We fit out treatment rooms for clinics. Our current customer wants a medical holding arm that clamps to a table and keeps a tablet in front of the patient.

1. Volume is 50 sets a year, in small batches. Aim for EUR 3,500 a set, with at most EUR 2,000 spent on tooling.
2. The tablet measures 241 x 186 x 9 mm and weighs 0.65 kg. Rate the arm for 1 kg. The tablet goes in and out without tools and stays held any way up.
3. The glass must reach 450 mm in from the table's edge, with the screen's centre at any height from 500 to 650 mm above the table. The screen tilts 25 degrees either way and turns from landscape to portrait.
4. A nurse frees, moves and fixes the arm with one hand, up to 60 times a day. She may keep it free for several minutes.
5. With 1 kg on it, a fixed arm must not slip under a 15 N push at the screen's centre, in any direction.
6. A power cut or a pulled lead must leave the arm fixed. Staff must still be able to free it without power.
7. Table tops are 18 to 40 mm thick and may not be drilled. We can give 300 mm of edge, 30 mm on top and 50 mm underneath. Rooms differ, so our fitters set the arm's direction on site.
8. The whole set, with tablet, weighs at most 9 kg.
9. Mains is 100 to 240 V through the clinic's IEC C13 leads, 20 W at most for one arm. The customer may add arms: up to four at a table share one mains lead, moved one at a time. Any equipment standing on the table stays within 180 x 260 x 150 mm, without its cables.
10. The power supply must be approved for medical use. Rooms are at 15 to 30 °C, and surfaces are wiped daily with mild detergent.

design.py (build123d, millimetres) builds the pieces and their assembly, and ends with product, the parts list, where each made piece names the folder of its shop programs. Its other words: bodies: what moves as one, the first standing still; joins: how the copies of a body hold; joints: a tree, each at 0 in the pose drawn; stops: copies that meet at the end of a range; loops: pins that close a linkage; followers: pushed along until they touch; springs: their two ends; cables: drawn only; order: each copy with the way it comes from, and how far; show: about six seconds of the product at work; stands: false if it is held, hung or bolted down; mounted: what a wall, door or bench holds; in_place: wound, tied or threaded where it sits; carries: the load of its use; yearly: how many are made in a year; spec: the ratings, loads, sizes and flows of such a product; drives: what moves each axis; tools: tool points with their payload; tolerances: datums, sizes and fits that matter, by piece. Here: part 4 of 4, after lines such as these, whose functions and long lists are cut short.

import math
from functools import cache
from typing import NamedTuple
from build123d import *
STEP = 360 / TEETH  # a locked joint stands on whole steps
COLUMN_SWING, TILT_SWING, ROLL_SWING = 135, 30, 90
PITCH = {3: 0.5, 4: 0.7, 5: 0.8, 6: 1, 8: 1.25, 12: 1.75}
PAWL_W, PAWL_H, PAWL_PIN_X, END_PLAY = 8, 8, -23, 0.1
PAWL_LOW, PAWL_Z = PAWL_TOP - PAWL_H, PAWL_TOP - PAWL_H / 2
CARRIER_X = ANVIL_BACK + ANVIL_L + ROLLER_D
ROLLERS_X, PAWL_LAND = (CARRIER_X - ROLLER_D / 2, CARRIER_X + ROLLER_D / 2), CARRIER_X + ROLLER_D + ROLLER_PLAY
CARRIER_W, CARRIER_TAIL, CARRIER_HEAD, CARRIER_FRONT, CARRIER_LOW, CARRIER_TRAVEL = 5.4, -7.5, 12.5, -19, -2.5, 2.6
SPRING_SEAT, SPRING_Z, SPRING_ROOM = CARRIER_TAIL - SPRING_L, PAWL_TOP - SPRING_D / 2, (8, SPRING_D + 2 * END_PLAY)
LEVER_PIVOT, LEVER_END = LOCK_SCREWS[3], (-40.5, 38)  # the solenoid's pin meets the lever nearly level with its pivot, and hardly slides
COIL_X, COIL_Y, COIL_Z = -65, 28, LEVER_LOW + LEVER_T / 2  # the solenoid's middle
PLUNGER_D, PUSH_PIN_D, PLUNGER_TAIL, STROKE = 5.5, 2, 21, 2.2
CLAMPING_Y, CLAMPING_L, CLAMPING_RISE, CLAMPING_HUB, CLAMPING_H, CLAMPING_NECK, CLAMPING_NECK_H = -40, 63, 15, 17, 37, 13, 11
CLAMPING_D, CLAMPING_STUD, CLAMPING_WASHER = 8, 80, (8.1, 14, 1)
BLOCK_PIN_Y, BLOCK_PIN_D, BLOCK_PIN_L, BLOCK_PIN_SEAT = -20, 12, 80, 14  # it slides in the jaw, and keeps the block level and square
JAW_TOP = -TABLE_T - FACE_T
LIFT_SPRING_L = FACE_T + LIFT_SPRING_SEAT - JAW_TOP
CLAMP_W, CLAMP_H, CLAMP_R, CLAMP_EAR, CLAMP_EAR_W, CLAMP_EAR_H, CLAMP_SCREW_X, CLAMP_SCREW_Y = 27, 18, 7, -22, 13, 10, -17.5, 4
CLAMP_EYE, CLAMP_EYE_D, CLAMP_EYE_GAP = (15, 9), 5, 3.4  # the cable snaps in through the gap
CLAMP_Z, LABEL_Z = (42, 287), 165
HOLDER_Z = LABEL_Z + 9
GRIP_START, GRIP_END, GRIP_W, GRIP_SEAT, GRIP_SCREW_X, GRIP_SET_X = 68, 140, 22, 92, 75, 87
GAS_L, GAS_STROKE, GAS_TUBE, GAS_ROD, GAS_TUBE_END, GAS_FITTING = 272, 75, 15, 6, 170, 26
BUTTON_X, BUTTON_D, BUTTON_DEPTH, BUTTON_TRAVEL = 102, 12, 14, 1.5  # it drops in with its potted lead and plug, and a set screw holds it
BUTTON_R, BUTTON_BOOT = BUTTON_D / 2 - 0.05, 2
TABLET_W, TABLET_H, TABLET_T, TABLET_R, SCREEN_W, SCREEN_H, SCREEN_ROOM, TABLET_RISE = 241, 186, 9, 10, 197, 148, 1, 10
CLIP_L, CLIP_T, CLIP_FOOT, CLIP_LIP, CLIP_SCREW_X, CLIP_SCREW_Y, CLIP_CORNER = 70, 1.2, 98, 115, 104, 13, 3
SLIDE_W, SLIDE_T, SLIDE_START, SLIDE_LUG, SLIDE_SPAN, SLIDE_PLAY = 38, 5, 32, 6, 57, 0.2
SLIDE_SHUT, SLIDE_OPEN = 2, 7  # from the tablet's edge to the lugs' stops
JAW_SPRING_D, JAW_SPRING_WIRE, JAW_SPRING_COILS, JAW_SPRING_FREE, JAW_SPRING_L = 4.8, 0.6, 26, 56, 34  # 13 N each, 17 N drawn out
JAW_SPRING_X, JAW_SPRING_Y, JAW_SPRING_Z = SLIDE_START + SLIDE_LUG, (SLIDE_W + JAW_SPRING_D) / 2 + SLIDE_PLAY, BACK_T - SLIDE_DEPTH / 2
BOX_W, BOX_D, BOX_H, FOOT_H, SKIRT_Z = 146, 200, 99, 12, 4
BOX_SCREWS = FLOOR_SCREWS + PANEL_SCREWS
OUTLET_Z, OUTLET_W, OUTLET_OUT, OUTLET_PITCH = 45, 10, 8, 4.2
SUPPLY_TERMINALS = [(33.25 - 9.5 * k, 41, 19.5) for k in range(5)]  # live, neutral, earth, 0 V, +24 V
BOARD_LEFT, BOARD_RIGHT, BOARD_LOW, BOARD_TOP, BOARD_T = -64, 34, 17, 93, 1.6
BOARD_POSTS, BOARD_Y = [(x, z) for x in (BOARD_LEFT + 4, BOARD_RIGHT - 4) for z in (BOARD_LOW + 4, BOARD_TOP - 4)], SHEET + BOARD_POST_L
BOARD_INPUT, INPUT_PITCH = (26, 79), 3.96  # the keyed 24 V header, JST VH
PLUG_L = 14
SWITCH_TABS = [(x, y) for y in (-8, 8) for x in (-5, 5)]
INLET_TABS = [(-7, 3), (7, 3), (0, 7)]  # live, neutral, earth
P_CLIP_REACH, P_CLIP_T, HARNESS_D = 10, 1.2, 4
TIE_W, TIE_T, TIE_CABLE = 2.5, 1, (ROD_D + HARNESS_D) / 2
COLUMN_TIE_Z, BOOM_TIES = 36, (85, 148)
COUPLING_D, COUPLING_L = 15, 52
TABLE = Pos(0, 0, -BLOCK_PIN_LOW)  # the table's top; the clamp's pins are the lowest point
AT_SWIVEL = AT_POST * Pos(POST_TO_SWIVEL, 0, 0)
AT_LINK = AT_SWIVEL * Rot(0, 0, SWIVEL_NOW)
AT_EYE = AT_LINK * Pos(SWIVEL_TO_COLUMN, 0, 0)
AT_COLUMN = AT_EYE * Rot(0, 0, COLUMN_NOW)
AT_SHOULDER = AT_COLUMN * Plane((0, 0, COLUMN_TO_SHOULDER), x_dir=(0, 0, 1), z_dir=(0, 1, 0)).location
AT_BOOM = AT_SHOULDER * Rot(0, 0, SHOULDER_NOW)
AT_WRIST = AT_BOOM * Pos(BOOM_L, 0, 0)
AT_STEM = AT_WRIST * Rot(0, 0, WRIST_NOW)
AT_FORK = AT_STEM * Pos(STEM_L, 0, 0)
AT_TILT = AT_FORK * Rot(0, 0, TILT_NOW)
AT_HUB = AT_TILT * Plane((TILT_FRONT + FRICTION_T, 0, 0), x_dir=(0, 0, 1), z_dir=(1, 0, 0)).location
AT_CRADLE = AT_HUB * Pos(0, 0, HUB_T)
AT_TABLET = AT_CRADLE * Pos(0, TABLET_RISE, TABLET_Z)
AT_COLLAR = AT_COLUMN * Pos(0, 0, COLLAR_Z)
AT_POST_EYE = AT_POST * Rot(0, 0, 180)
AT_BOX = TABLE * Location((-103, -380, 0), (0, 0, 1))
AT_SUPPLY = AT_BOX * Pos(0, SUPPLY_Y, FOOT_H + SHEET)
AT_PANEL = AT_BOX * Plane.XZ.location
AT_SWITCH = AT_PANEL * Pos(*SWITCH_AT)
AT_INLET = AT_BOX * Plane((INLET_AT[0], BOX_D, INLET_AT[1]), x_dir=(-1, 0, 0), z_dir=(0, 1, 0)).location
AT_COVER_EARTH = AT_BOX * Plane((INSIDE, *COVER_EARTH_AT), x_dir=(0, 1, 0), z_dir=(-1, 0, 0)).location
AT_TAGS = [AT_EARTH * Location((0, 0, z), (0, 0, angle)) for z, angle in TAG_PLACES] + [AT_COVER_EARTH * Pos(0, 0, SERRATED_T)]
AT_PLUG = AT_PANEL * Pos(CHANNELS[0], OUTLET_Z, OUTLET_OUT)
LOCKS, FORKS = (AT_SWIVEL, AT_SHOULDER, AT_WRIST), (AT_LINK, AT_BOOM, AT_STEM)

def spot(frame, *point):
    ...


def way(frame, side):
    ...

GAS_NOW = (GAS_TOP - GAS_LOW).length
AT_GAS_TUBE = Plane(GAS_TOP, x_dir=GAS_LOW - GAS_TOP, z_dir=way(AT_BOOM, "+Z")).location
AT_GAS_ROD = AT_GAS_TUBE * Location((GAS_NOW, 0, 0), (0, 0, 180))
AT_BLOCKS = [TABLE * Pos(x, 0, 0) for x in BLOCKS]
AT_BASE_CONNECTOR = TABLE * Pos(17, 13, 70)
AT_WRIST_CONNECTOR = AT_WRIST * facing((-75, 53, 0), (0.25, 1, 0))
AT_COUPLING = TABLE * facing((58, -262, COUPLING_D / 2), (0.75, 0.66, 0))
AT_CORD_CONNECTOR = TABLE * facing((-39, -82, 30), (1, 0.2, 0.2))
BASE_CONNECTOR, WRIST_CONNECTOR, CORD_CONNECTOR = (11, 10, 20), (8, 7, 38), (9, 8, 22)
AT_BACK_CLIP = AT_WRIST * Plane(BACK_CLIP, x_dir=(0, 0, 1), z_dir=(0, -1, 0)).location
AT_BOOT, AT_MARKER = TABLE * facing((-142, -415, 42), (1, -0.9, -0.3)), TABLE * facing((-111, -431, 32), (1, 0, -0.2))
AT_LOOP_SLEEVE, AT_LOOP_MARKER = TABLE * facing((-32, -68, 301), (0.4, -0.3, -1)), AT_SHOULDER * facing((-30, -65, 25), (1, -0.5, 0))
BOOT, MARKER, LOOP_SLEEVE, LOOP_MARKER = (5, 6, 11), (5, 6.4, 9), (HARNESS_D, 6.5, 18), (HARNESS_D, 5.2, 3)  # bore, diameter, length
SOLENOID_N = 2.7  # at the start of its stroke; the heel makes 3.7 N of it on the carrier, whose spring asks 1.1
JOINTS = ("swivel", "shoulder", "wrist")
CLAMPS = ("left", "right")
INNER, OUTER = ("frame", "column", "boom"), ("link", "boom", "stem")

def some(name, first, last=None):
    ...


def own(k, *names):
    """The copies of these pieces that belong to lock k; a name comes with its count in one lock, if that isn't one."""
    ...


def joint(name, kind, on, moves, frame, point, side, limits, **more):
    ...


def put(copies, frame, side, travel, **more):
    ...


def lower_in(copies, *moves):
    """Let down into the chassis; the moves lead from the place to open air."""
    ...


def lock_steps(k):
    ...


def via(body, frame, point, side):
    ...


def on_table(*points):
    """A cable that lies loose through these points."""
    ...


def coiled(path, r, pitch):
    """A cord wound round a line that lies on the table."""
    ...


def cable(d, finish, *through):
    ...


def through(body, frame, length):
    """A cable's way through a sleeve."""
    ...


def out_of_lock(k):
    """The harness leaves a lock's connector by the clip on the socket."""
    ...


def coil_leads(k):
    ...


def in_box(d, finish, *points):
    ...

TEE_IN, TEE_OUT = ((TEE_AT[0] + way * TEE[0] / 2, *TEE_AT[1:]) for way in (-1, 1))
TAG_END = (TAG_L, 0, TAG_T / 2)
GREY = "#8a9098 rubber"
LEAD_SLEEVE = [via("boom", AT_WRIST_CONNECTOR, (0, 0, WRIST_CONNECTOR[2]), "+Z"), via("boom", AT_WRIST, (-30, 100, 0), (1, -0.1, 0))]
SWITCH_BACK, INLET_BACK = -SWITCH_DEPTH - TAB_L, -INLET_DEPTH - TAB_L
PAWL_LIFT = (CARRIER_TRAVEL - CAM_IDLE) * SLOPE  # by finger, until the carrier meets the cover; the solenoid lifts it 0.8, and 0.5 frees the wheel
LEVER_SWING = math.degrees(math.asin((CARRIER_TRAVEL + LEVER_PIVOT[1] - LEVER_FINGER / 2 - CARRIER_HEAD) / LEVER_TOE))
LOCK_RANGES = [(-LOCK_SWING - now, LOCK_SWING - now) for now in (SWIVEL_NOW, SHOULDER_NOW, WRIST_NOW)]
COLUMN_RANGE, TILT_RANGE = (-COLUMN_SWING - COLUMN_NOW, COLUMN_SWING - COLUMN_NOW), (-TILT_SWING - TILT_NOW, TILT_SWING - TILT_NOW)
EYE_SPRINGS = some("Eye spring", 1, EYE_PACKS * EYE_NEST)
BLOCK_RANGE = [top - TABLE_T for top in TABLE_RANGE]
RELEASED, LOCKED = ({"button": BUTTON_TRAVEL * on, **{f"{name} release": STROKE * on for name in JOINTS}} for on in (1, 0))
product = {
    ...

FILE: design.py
    "joints": [
        *[joint(name, "hinge", INNER[k], OUTER[k], LOCKS[k], (0, 0, 0), "+Z", LOCK_RANGES[k], after=RELEASED, holds_by=own(k, "Pawl", "Lock wheel")) for k, name in enumerate(JOINTS)],
        joint("column", "hinge", "link", "column", AT_EYE, (0, 0, 0), "+Z", COLUMN_RANGE, holds_by=["Column bush-1", "Column-1"]),
        joint("tilt", "hinge", "stem", "knuckle", AT_FORK, (0, 0, 0), "+Z", TILT_RANGE, holds_by=["Friction washer-1", "Tilt block-1"]),
        joint("roll", "hinge", "knuckle", "cradle", AT_HUB, (0, 0, 0), "+Z", (0, ROLL_SWING), holds_by=["Friction washer-3", "Roll hub-1"]),
        *[joint(f"{name} release", "slide", INNER[k], f"{name} plunger", LOCKS[k], (COIL_X, COIL_Y, COIL_Z), "+X", (0, STROKE)) for k, name in enumerate(JOINTS)],
        *[joint(f"{name} lever", "hinge", INNER[k], f"{name} lever", LOCKS[k], (*LEVER_PIVOT, COIL_Z), "-Z", (0, LEVER_SWING)) for k, name in enumerate(JOINTS)],
        *[joint(f"{name} carrier", "slide", INNER[k], f"{name} carrier", LOCKS[k], (CARRIER_X, 0, PAWL_Z), "-Y", (0, CARRIER_TRAVEL)) for k, name in enumerate(JOINTS)],
        *[{"name": f"{name} roller {n + 1}", "type": "hinge", "on": f"{name} carrier", "moves": f"{name} roller {n + 1}", "at": spot(LOCKS[k], x, 0, PAWL_Z), "axis": way(LOCKS[k], "+Z")}
          for k, name in enumerate(JOINTS) for n, x in enumerate(ROLLERS_X)],
        *[joint(f"{name} pawl", "slide", INNER[k], f"{name} pawl", LOCKS[k], (PAWL_PIN_X, 0, PAWL_Z), "-X", (0, PAWL_LIFT)) for k, name in enumerate(JOINTS)],
        joint("gas spring eye", "hinge", "boom", "gas tube", AT_GAS_TUBE, (0, 0, 0), "+Z", (-25, 25)),  # the eye itself turns all round
        joint("gas spring", "slide", "gas tube", "gas rod", AT_GAS_TUBE, (GAS_TUBE_END, 0, 0), "+X", (GAS_L - GAS_STROKE - GAS_NOW, GAS_L - GAS_NOW)),
        joint("button", "slide", "stem", "button", AT_STEM, (BUTTON_X, -GRIP_W / 2, 0), "+Y", (0, BUTTON_TRAVEL), holds_by="hand"),
        joint("cradle jaw", "slide", "cradle", "cradle jaw", AT_CRADLE, (SLIDE_START, 0, JAW_SPRING_Z), "+X", (0, SLIDE_OPEN)),
        *[joint(f"{side} clamp", "screw", "frame", f"{side} clamping lever", at, (0, CLAMPING_Y, JAW_TOP), "+Z", [360 * end / PITCH[CLAMPING_D] for end in BLOCK_RANGE], pitch=PITCH[CLAMPING_D]) for side, at in zip(CLAMPS, AT_BLOCKS)],
        *[joint(f"{side} clamp block", "slide", "frame", f"{side} clamp block", at, (0, BLOCK_PIN_Y, JAW_TOP), "+Z", BLOCK_RANGE) for side, at in zip(CLAMPS, AT_BLOCKS)],
    ],
    "stops": [
        *[{"joint": name, "at": round(end, 2), "between": own(k, "Spacer", "Lock housing")} for k, name in enumerate(JOINTS) for end in LOCK_RANGES[k]],
        *[{"joint": "column", "at": end, "between": ["Column stop pin-1", "Collar-1"]} for end in COLUMN_RANGE],
        *[{"joint": "tilt", "at": end, "between": ["Tilt stop pin-1", "Tilt block-1"]} for end in TILT_RANGE],
        *[{"joint": "roll", "at": end, "between": ["Roll stop pin-1", "Roll hub-1"]} for end in (0, ROLL_SWING)],
        *[{"joint": f"{name} release", "at": end, "between": own(k, "Solenoid plunger", "Solenoid frame")} for k, name in enumerate(JOINTS) for end in (0, STROKE)],
        *[{"joint": f"{name} carrier", "at": end, "between": own(k, "Roller carrier", half)} for k, name in enumerate(JOINTS) for end, half in ((0, "Lock housing"), (CARRIER_TRAVEL, "Lock cover"))],
        {"joint": "cradle jaw", "at": 0, "between": ["Clip liner-1", "Tablet-1"]}, {"joint": "cradle jaw", "at": SLIDE_OPEN, "between": ["Jaw slide-1", "Back plate-1"]},
    ],
    "loops": [
        {"between": ["gas rod", "column"], "at": spot(AT_GAS_ROD, 0, 0, 0), "axis": way(AT_GAS_ROD, "+Z")},
    ],
    "followers": [
        *[{"joint": f"{name} lever", "between": own(k, "Release lever", "Solenoid plunger"), "toward": -1} for k, name in enumerate(JOINTS)],
        *[{"joint": f"{name} carrier", "between": own(k, "Roller carrier", "Release lever"), "toward": -1} for k, name in enumerate(JOINTS)],
        *[{"joint": f"{name} pawl", "between": own(k, "Pawl pin", "Roller carrier"), "toward": -1} for k, name in enumerate(JOINTS)],  # the sprung carrier's front roller presses it home by its ramp
        *[{"joint": f"{side} clamp block", "between": own(k, "Clamp washer", "Clamping lever"), "toward": 1} for k, side in enumerate(CLAMPS)],
    ],
    "springs": [
        *[{"copy": f"Pawl spring-{k + 1}", "from": [INNER[k], spot(LOCKS[k], CARRIER_X, SPRING_SEAT, SPRING_Z)], "to": [f"{name} carrier", spot(LOCKS[k], CARRIER_X, CARRIER_TAIL, SPRING_Z)]} for k, name in enumerate(JOINTS)],
        *[{"copy": f"Jaw spring-{k + 1}", "from": ["cradle jaw", spot(AT_CRADLE, JAW_SPRING_X, y, JAW_SPRING_Z)], "to": ["cradle", spot(AT_CRADLE, JAW_SPRING_X + JAW_SPRING_L, y, JAW_SPRING_Z)]}
          for k, y in enumerate((-JAW_SPRING_Y, JAW_SPRING_Y))],
        *[{"copy": f"Lift spring-{k + 1}", "from": ["frame", spot(at, 0, CLAMPING_Y, JAW_TOP)], "to": [f"{CLAMPS[k]} clamp block", spot(at, 0, CLAMPING_Y, JAW_TOP + LIFT_SPRING_L)]} for k, at in enumerate(AT_BLOCKS)],
    ],
    "drives": [{"joint": f"{name} release", "by": own(k, "Solenoid frame", "Solenoid plunger"), "rated": SOLENOID_N, "peak": 8, "speed": 40} for k, name in enumerate(JOINTS)],
    "tools": [{"on": "Back plate-1", "at": spot(AT_TABLET, 0, 0, TABLET_T / 2), "payload_kg": 1}],
    # Mains, 100 to 240 V, 0.6 A: fused inlet, two-pole power switch, supply. Inlet, chassis, supply and cover are earthed at the floor's stud.
    # 24 V, 2.2 A, from the supply: the board's keyed header; in each channel a 1.1 A resettable fuse, the upper enable switch, outlet pin 1.
    # 12 V, 50 mA, from the board's regulator: the lower enable switch, outlet pin 3, the release button in the grip, pin 4, the channel's timer.
    # The three solenoids, 0.21 A each, lie side by side between pins 1 and 2. Two 2 A transistors in series take pin 2 to 0 V: the button switches one, the timer the other.
    # For the first 0.5 s of every press the coils pull in at 24 V. The timer then chops at 20 kHz, half on, and they hold at 11.7 V, which they bear for any time.
    # A four-core harness of 0.3 mm2 plugs from lock to lock, and its button pair goes on to the grip; each coil plugs into its lock's T.
    # Button let go, a broken wire, an enable switch or the off key cuts the coils. Each pawl drops into its wheel at once, or within 3.6 degrees as the joint sinks or is touched.
    "cables": [
        cable(5, GREY, via("frame", AT_PLUG, (0, 0, PLUG_L), "+Z"), *through("frame", AT_BOOT, BOOT[2]), *through("frame", AT_MARKER, MARKER[2]),
              *on_table((-102, -431, 30), (-55, -420, 21), (-5, -378, 9), (30, -305, 6), (44, -277, 7))[1:-1], via("frame", AT_COUPLING, (0, 0, 0), "+Z")),
        cable(1.2, "white plastic", via("frame", AT_PLUG, (0, OUTLET_W / 2 + 2.5, 5), "+Y"), *on_table((-150, -393, 58), (-159, -396, 61), (-164, -405, 53), (-157, -415, 41), (-140, -420, 38))[1:-1],
              via("frame", AT_BOOT, (0, BOOT[1] / 2, BOOT[2] / 2), "+Z")),  # the plug's tether
        cable(4, "black rubber", via("frame", AT_COUPLING, (0, 0, COUPLING_L), "+Z"), *on_table((100, -225, 6), (135, -198, 3), (152, -172, 5), (152, -160, 8))[1:3],
              *coiled([(153, -156), (142, -131), (115, -135), (80, -168), (32, -180), (-14, -152)], 6, 4.6), *on_table((-16, -148, 6), (-40, -134, 3), (-60, -108, 14), (-54, -88, 27))[1:3], via("frame", AT_CORD_CONNECTOR, (0, 0, 0), "+Z")),
        cable(5, GREY, via("frame", AT_CORD_CONNECTOR, (0, 0, CORD_CONNECTOR[2]), "+Z"),
              *on_table((-17, -78, 34), (18, -46, 31), (45, -2, 24), (85, 0, 22), (120, -35, 20), (112, -80, 14), (80, -122, 6), (42, -142, 3), (4, -122, 3), (2, -82, 3), (26, -44, 3), (42, -4, 3),
                        (85, 4, 4), (132, -30, 4), (144, -80, 4), (112, -108, 3), (66, -100, 3), (32, -92, 10), (22, -62, 16), (28, -26, 18), (38, 6, 14), (26, 24, 10))[1:-1],
              via("frame", TABLE, (*CLAMP_EYE, CLAMP_Z[0] - CLAMP_H / 2), "+Z"), via("frame", TABLE, (*CLAMP_EYE, CLAMP_Z[0] + CLAMP_H / 2), "+Z"), via("frame", AT_BASE_CONNECTOR, (0, 0, 0), "+Z")),
        cable(HARNESS_D, GREY, via("frame", AT_BASE_CONNECTOR, (0, 0, BASE_CONNECTOR[2]), "+Z"), *[via("frame", TABLE, (*CLAMP_EYE, HOLDER_Z + z), "+Z") for z in (-CLAMP_H / 2, CLAMP_H / 2)],
              via("frame", TABLE, (20, 8, 230), "+Z"), *[via("frame", TABLE, (*CLAMP_EYE, CLAMP_Z[1] + z), "+Z") for z in (-CLAMP_H / 2, CLAMP_H / 2)],
              via("frame", AT_SWIVEL, (-122, 15, 4), "+Z"), via("frame", AT_SWIVEL, (-104, 13, 23), "+X"), via("frame", AT_SWIVEL, TEE_IN, "+X")),
        cable(2.5, "#c9c0b4 plastic", via("frame", AT_BASE_CONNECTOR, (-1, -3.5, BASE_CONNECTOR[2]), "+Z"),  # up the post the button's pair is a lead of its own
              *[via("frame", TABLE, (x, 0, z), "+Z") for x, z in ((12, 130), (15.5, HOLDER_Z), (11.5, 235), (15.5, CLAMP_Z[1]))],
              via("frame", AT_SWIVEL, (-110, 16, 0), "+Z"), via("frame", AT_SWIVEL, (-98, 15, 17), (1, 0, 0.3)), via("frame", AT_SWIVEL, (TEE_IN[0], TEE_IN[1] + 2, TEE_IN[2] - 3), "+X")),
        cable(HARNESS_D, GREY, *out_of_lock(0), via("frame", AT_SWIVEL, (-48, -22, 19), (0, -1, -0.8)), via("frame", AT_SWIVEL, (-47, -28, -4), "-Z"), via("frame", AT_SWIVEL, (-36, -12, -27), (0.6, 0.7, -0.6)),
              *through("frame", AT_LOOP_SLEEVE, LOOP_SLEEVE[2]), via("link", AT_EYE, (-30, 12, -66), (1, 0.6, 0)), via("link", AT_EYE, (-12, 24, -30), "+Z"),
              via("column", AT_COLUMN, (-8, 19, 12), (0.3, -0.3, 1)), via("column", AT_COLUMN, (0, TIE_CABLE, COLUMN_TIE_Z), "+Z"), via("column", AT_SHOULDER, TEE_IN, "+X")),
        cable(HARNESS_D, GREY, *out_of_lock(1), via("column", AT_SHOULDER, (-43, -46, 25), (0.2, -1, 0)), *through("column", AT_LOOP_MARKER, LOOP_MARKER[2]),
              via("boom", AT_BOOM, (0, -38, 26), (0.6, 1, 0)), via("boom", AT_BOOM, (45, -2, 25), "+X"), *[via("boom", AT_BOOM, (x, 0, TIE_CABLE), "+X") for x in BOOM_TIES], via("boom", AT_WRIST, TEE_IN, "+X")),
        cable(HARNESS_D, "black rubber", *out_of_lock(2), via("boom", AT_WRIST, (-43, -21, 19), (0.3, -0.7, -0.7)), *[via("boom", AT_BACK_CLIP, (P_CLIP_REACH, y, HARNESS_D / 2 + P_CLIP_T), "+Y") for y in (-5, 5)],
              via("boom", AT_WRIST, (-75, -22, 20), (-0.5, 0.3, 1)), via("boom", AT_WRIST, (-82, 6, 40), "+Y"), via("boom", AT_WRIST, (-84, 42, 16), (0, 1, -1)), via("boom", AT_WRIST_CONNECTOR, (0, 0, 0), "+Z")),
        cable(5.2, "black rubber", *LEAD_SLEEVE),  # a soft sleeve on the grip's lead, where it leaves its connector
        cable(HARNESS_D, "black rubber", *LEAD_SLEEVE, via("stem", AT_STEM, (BUTTON_X, GRIP_W / 2 + 3, 0), "-Y"),
              via("stem", AT_STEM, (BUTTON_X, BUTTON_DEPTH + BUTTON_BOOT - GRIP_W / 2, 0), "-Y")),
        *[lead for k in range(3) for lead in coil_leads(k)],
        *[in_box(2.4, colour, (AT_INLET, (*INLET_TABS[k], INLET_BACK), "-Z"), (AT_BOX, (52 + 6 * k, 100, 68), "-Y"), (AT_SWITCH, (*SWITCH_TABS[2 + k], SWITCH_BACK), "+Z")) for k, colour in enumerate(("brown plastic", "blue plastic"))],
        *[in_box(2.4, colour, (AT_SWITCH, (*SWITCH_TABS[k], SWITCH_BACK), "-Z"), (AT_BOX, (45 - 7 * k, 95, 54 + 4 * k), "+Y"), (AT_SUPPLY, SUPPLY_TERMINALS[k], "-Z")) for k, colour in enumerate(("brown plastic", "blue plastic"))],
        in_box(2.4, "green plastic", (AT_INLET, (*INLET_TABS[2], INLET_BACK), "-Z"), (AT_BOX, (42, 152, 55), "-Z"), (AT_BOX, (52, 165, 28), "-Z"), (AT_TAGS[0], TAG_END, "-X")),
        in_box(2.4, "green plastic", (AT_TAGS[1], TAG_END, "+X"), (AT_BOX, (52, 116, 35), "+Z"), (AT_BOX, (34, 122, 50), "-X"), (AT_SUPPLY, SUPPLY_TERMINALS[2], "-Z")),
        in_box(2.4, "green plastic", (AT_TAGS[2], TAG_END, "+X"), (AT_BOX, (66, 170, 20), "+Y"), (AT_BOX, (64, 190, 45), "+Z"), (AT_BOX, (66, 165, 62), "-Y"), (AT_TAGS[3], TAG_END, "-X")),  # slack to lay the cover aside
        *[in_box(2, colour, (AT_SUPPLY, SUPPLY_TERMINALS[4 - k], "+Z"), (AT_BOX, (6 + 8 * k, 105, 62), "-Y"), (AT_BOX, (22 + 5 * k, 42, 82), "-Y"), (AT_BOX, (BOARD_INPUT[0] + (k - 0.5) * INPUT_PITCH, BOARD_Y + BOARD_T, BOARD_INPUT[1]), "-Y"))
          for k, colour in enumerate(("red plastic", "black plastic"))],
    ],
    "order": [
        {"put": ["Post-1"]},
        put("Post foot-1", TABLE, "-Z", 80), put(some("Post screw", 1, 2), TABLE, "+Y", 30),
        {"group": "jaw", "steps": [{"put": ["Jaw-1"]}, put(some("Jaw insert", 1, 2), TABLE, "+Z", 20), put(some("Jaw face", 1, 2), TABLE, "+Z", 10)]},
        put("@jaw", TABLE, "-Z", 30), put(some("Jaw bolt", 1, 4), TABLE, "-Z", 40), put(some("Lift spring", 1, 2), TABLE, "+Z", 10),
        *[step for k, side in enumerate(CLAMPS) for step in (
            {"group": f"{side} block", "steps": [{"put": own(k, "Clamp block")}, put(own(k, "Block pin"), TABLE, "-Z", 20), put(own(k, "Block face"), TABLE, "-Z", 10)]},
            put(f"@{side} block", TABLE, "+Z", 80))],
        put(some("Clamp washer", 1, 2), TABLE, "+Z", 10), put(some("Clamping lever", 1, 2), TABLE, "+Z", 90),
        put("Cable collar-1", TABLE, "+Z", 330), put("Label holder-1", TABLE, "+Z", 200), put("Cable collar-2", TABLE, "+Z", 90), put(some("Collar screw", 1, 3), TABLE, "+Y", 20),
        put("Label plate-1", TABLE, "-Y", 15),
        put("Post eye-1", TABLE, "+Z", 40), put(some("Eye screw", 1, 3), AT_POST_EYE, "+Y", 25),
        lock_steps(0), put("@swivel lock", AT_SWIVEL, "+X", 60), put("Socket screw-1", AT_SWIVEL, "-Y", 25),
        put("Link eye-1", AT_LINK, "+X", 30), put("Spacer screw-1", AT_LINK, "+Y", 30),
        put("Column bush-1", TABLE, "+Z", 25), put("Column stop pin-1", TABLE, "+Z", 20), *[put(copy, AT_EYE, "+Y", 10) for copy in EYE_SPRINGS], put("Column screw-1", AT_EYE, "+Y", 25),
        put("Column-1", TABLE, "+Z", 70), put("Thrust washer-1", TABLE, "-Z", 50), put("Circlip-1", TABLE, "-Z", 50),
        put("Thrust washer-2", TABLE, "+Z", 90), put("Collar-1", TABLE, "+Z", 90), put("Collar pin-1", AT_COLLAR, "+Y", 35),
        lock_steps(1), put("@shoulder lock", AT_SHOULDER, "+X", 60), put("Socket screw-2", AT_SHOULDER, "-Y", 25),
        put("Boom-1", AT_BOOM, "+X", 30), put("Spacer screw-2", AT_BOOM, "+Y", 30),
        lock_steps(2), put("@wrist lock", AT_WRIST, "+X", 60), put("Socket screw-3", AT_WRIST, "-Y", 25), put("Cable clip-4", AT_WRIST, "-Y", 10), put("Cable clip screw-4", AT_WRIST, "-Y", 15),
        put("Stem-1", AT_STEM, "+X", 30), put("Spacer screw-3", AT_STEM, "+Y", 30),
        put("Grip-1", AT_STEM, "+X", 35), put("Grip screw-1", AT_STEM, "+Y", 25), put("Grip set screw-1", AT_STEM, "+Y", 10),
        put(["Release button body-1", "Release button-1"], AT_STEM, "-Y", 25), put("Button screw-1", AT_STEM, "+Z", 10), put("Grommet-1", AT_STEM, "+Y", 10),
        {"group": "cradle", "steps": [
            {"put": ["Tilt block-1"]}, put("Roll stop pin-1", AT_HUB, "+Z", 12), put("Friction washer-3", AT_HUB, "+Z", 12), put("Roll hub-1", AT_HUB, "+Z", 15),
            *[put(copy, AT_HUB, "+Z", 10) for copy in some("Friction spring", 3, 5)], put("Roll screw-1", AT_HUB, "+Z", 30), put("Back plate-1", AT_HUB, "+Z", 15), put(some("Hub screw", 1, 4), AT_HUB, "-Z", 45),
            put("Jaw slide-1", AT_HUB, "+Z", 15), put(some("Jaw spring", 1, 2), AT_HUB, "+Z", 15), put("Slide cover-1", AT_HUB, "+Z", 15), put(some("Slide cover screw", 1, 4), AT_HUB, "+Z", 15),
            put(some("Tablet pad", 1, 2), AT_HUB, "+Z", 15), put(some("Clip", 1, 2), AT_HUB, "+Z", 15), put(some("Slide screw", 1, 2) + some("Clip screw", 1, 2), AT_HUB, "+Z", 25),
            *[put(copy, AT_HUB, "+Y", CLIP_L) for copy in some("Clip liner", 1, 4)], put("Ledge-1", AT_HUB, "+Z", 15), put(some("Ledge screw", 1, 2), AT_HUB, "+Z", 25),
        ]},
        put("Fork plate-1", AT_FORK, "-Z", 15), put(some("Fork screw", 1, 2), AT_FORK, "-Z", 15), put("Friction washer-1", AT_FORK, "+Z", 30), put("@cradle", AT_TILT, "+X", 60),
        put("Friction washer-2", AT_FORK, "+Z", 15), put("Fork plate-2", AT_FORK, "+Z", 15), put(some("Fork screw", 3, 4), AT_FORK, "+Z", 15),
        put("Tilt stop pin-1", AT_FORK, "-Z", 12), put("Tilt stop pin-2", AT_FORK, "+Z", 12),
        put("Friction spring-1", AT_FORK, "-Z", 10), put("Tilt bolt-1", AT_FORK, "-Z", 45), put("Friction spring-2", AT_FORK, "+Z", 20), put("Tilt nut-1", AT_FORK, "+Z", 20),
        put(some("Standoff", 1, 2), AT_BOOM, "-Z", 15), put(["Gas spring tube-1", "Gas spring rod-1"], AT_BOOM, "-Z", 20),  # hung on with the boom upright, where it is longest
        put(some("Anchor washer", 1, 2), AT_BOOM, "-Z", 10), put(some("Anchor screw", 1, 2), AT_BOOM, "-Z", 35),
        {"group": "box", "steps": [
            {"put": ["Chassis-1"]},
            *[lower_in([f"Clinch nut-{4 * n + k + 1}"], (s * 6, 0, 0), (0, BOX_D / 2 - y, 0)) for n, s in enumerate((1, -1)) for k, (y, _) in enumerate(BOX_SCREWS)],
            lower_in(some("Board post", 1, 4), (0, 40, 0)), put("Earth stud-1", TABLE, "-Z", 20),  # clinch nuts, posts and studs go in before the powder coat, and are masked
            put(some("Foot", 1, 4), TABLE, "-Z", 10), put(some("Foot screw", 1, 4), TABLE, "-Z", 20), put(some("Foot nut", 1, 4), TABLE, "+Z", 15),
            *[put(copy, TABLE, "+Z", 20) for copy in ("Earth washer-1", "Earth tag-1", "Earth nut-1", "Earth tag-2", "Earth tag-3", "Earth nut-2")],
            lower_in(some("Enable switch", 1, 8) + some("Outlet", 1, 4), (0, 40, 0)), put(some("Switch nut", 1, 8), AT_PANEL, "+Z", 20),
            lower_in(["Driver board-1"], (0, 40, 0)), lower_in(some("Board screw", 1, 4), (0, 40, 0)),  # the pins are soldered last, free of strain
            put(["Power switch-1", "On key-1", "Off key-1"], AT_PANEL, "+Z", 40), put("Mains inlet-1", AT_INLET, "+Z", 40),
            put("Power supply-1", TABLE, "+Z", 100), put(some("Supply screw", 1, 4), TABLE, "-Z", 15),
            {"group": "lid", "steps": [{"put": ["Box cover-1"]}, put("Handle-1", TABLE, "+Z", 15), put(some("Handle screw", 1, 2), TABLE, "-Z", 15),
                                       put("Earth stud-2", AT_COVER_EARTH, "-Z", 15), *[put(copy, AT_COVER_EARTH, "+Z", 15) for copy in ("Earth washer-2", "Earth tag-4", "Earth nut-3")]]},
            put("@lid", TABLE, "+Z", 100), put(some("Cover screw", 1, 4), AT_BOX, "-X", 12), put(some("Cover screw", 5, 8), AT_BOX, "+X", 12),
        ]},
        put("@box", TABLE, "+Z", 50), put("Arm plug-1", AT_PANEL, "+Z", 15),
        put(["Lead coupling-1"], TABLE, "+Z", 30), put("Base connector-1", TABLE, "+X", 20), put("Wrist connector-1", AT_WRIST, "+Z", 30), put("Cord connector-1", TABLE, "-Y", 30),
        put(["Plug boot-1", "Lead marker-1", "Loop sleeve-1"], TABLE, "-Y", 30), put("Loop marker-1", AT_SHOULDER, "+Z", 20),
        {"put": some("Cable tie", 1, 3), "in_place": "tied"},
        put(["Tablet-1", "Tablet screen-1"], AT_CRADLE, "+Y", 160),  # the first one; later ones go in past the drawn clip
        put("Ledge-2", AT_CRADLE, "+Z", 15), put(some("Ledge screw", 3, 4), AT_CRADLE, "+Z", 25),
    ],
    "show": [
        {"move": RELEASED, "seconds": 0.4},
        {"move": {"swivel": -12 * STEP, "column": 0, "shoulder": 14 * STEP, "wrist": -17 * STEP}, "seconds": 1.6},
        {"move": LOCKED, "seconds": 0.3},
        {"move": {"column": -25, "tilt": -20, "roll": ROLL_SWING}, "seconds": 1.2},
        {"move": {"column": 0, "tilt": 0, "roll": 0}, "seconds": 0.8},
        {"move": RELEASED, "seconds": 0.3},
        {"move": {"swivel": 0, "column": 0, "shoulder": 0, "wrist": 0}, "seconds": 1.4},
        {"move": LOCKED, "seconds": 0.3},
    ],
    "carries": [{"on": ["Back plate-1"], "newtons": 10}],
    "stands": False,
    "mounted": some("Jaw face", 1, 2) + some("Foot", 1, 4),  # the clamp blocks hold the table on the jaw's faces; the box only stands on it
    "spec": {
        "grams": 6430,
        "volts": 100, "watts": 20,
        "loads": [{"joint": name, "newton_metres": torque} for name, torque in zip((*JOINTS, "column"), (20, 20, 8, 10))],
        # 5 N m on the teeth ask 1.5 N of the carrier, for its first 0.5 only; the solenoid gives 3.5 N where the toe takes over, and 8 at the end.
        "work": [{"drive": f"{name} release", "by": "motor", "out": f"{name} carrier", "travel": 2.2, "newtons": 1.5, "rated": SOLENOID_N} for name in JOINTS],
    },
}
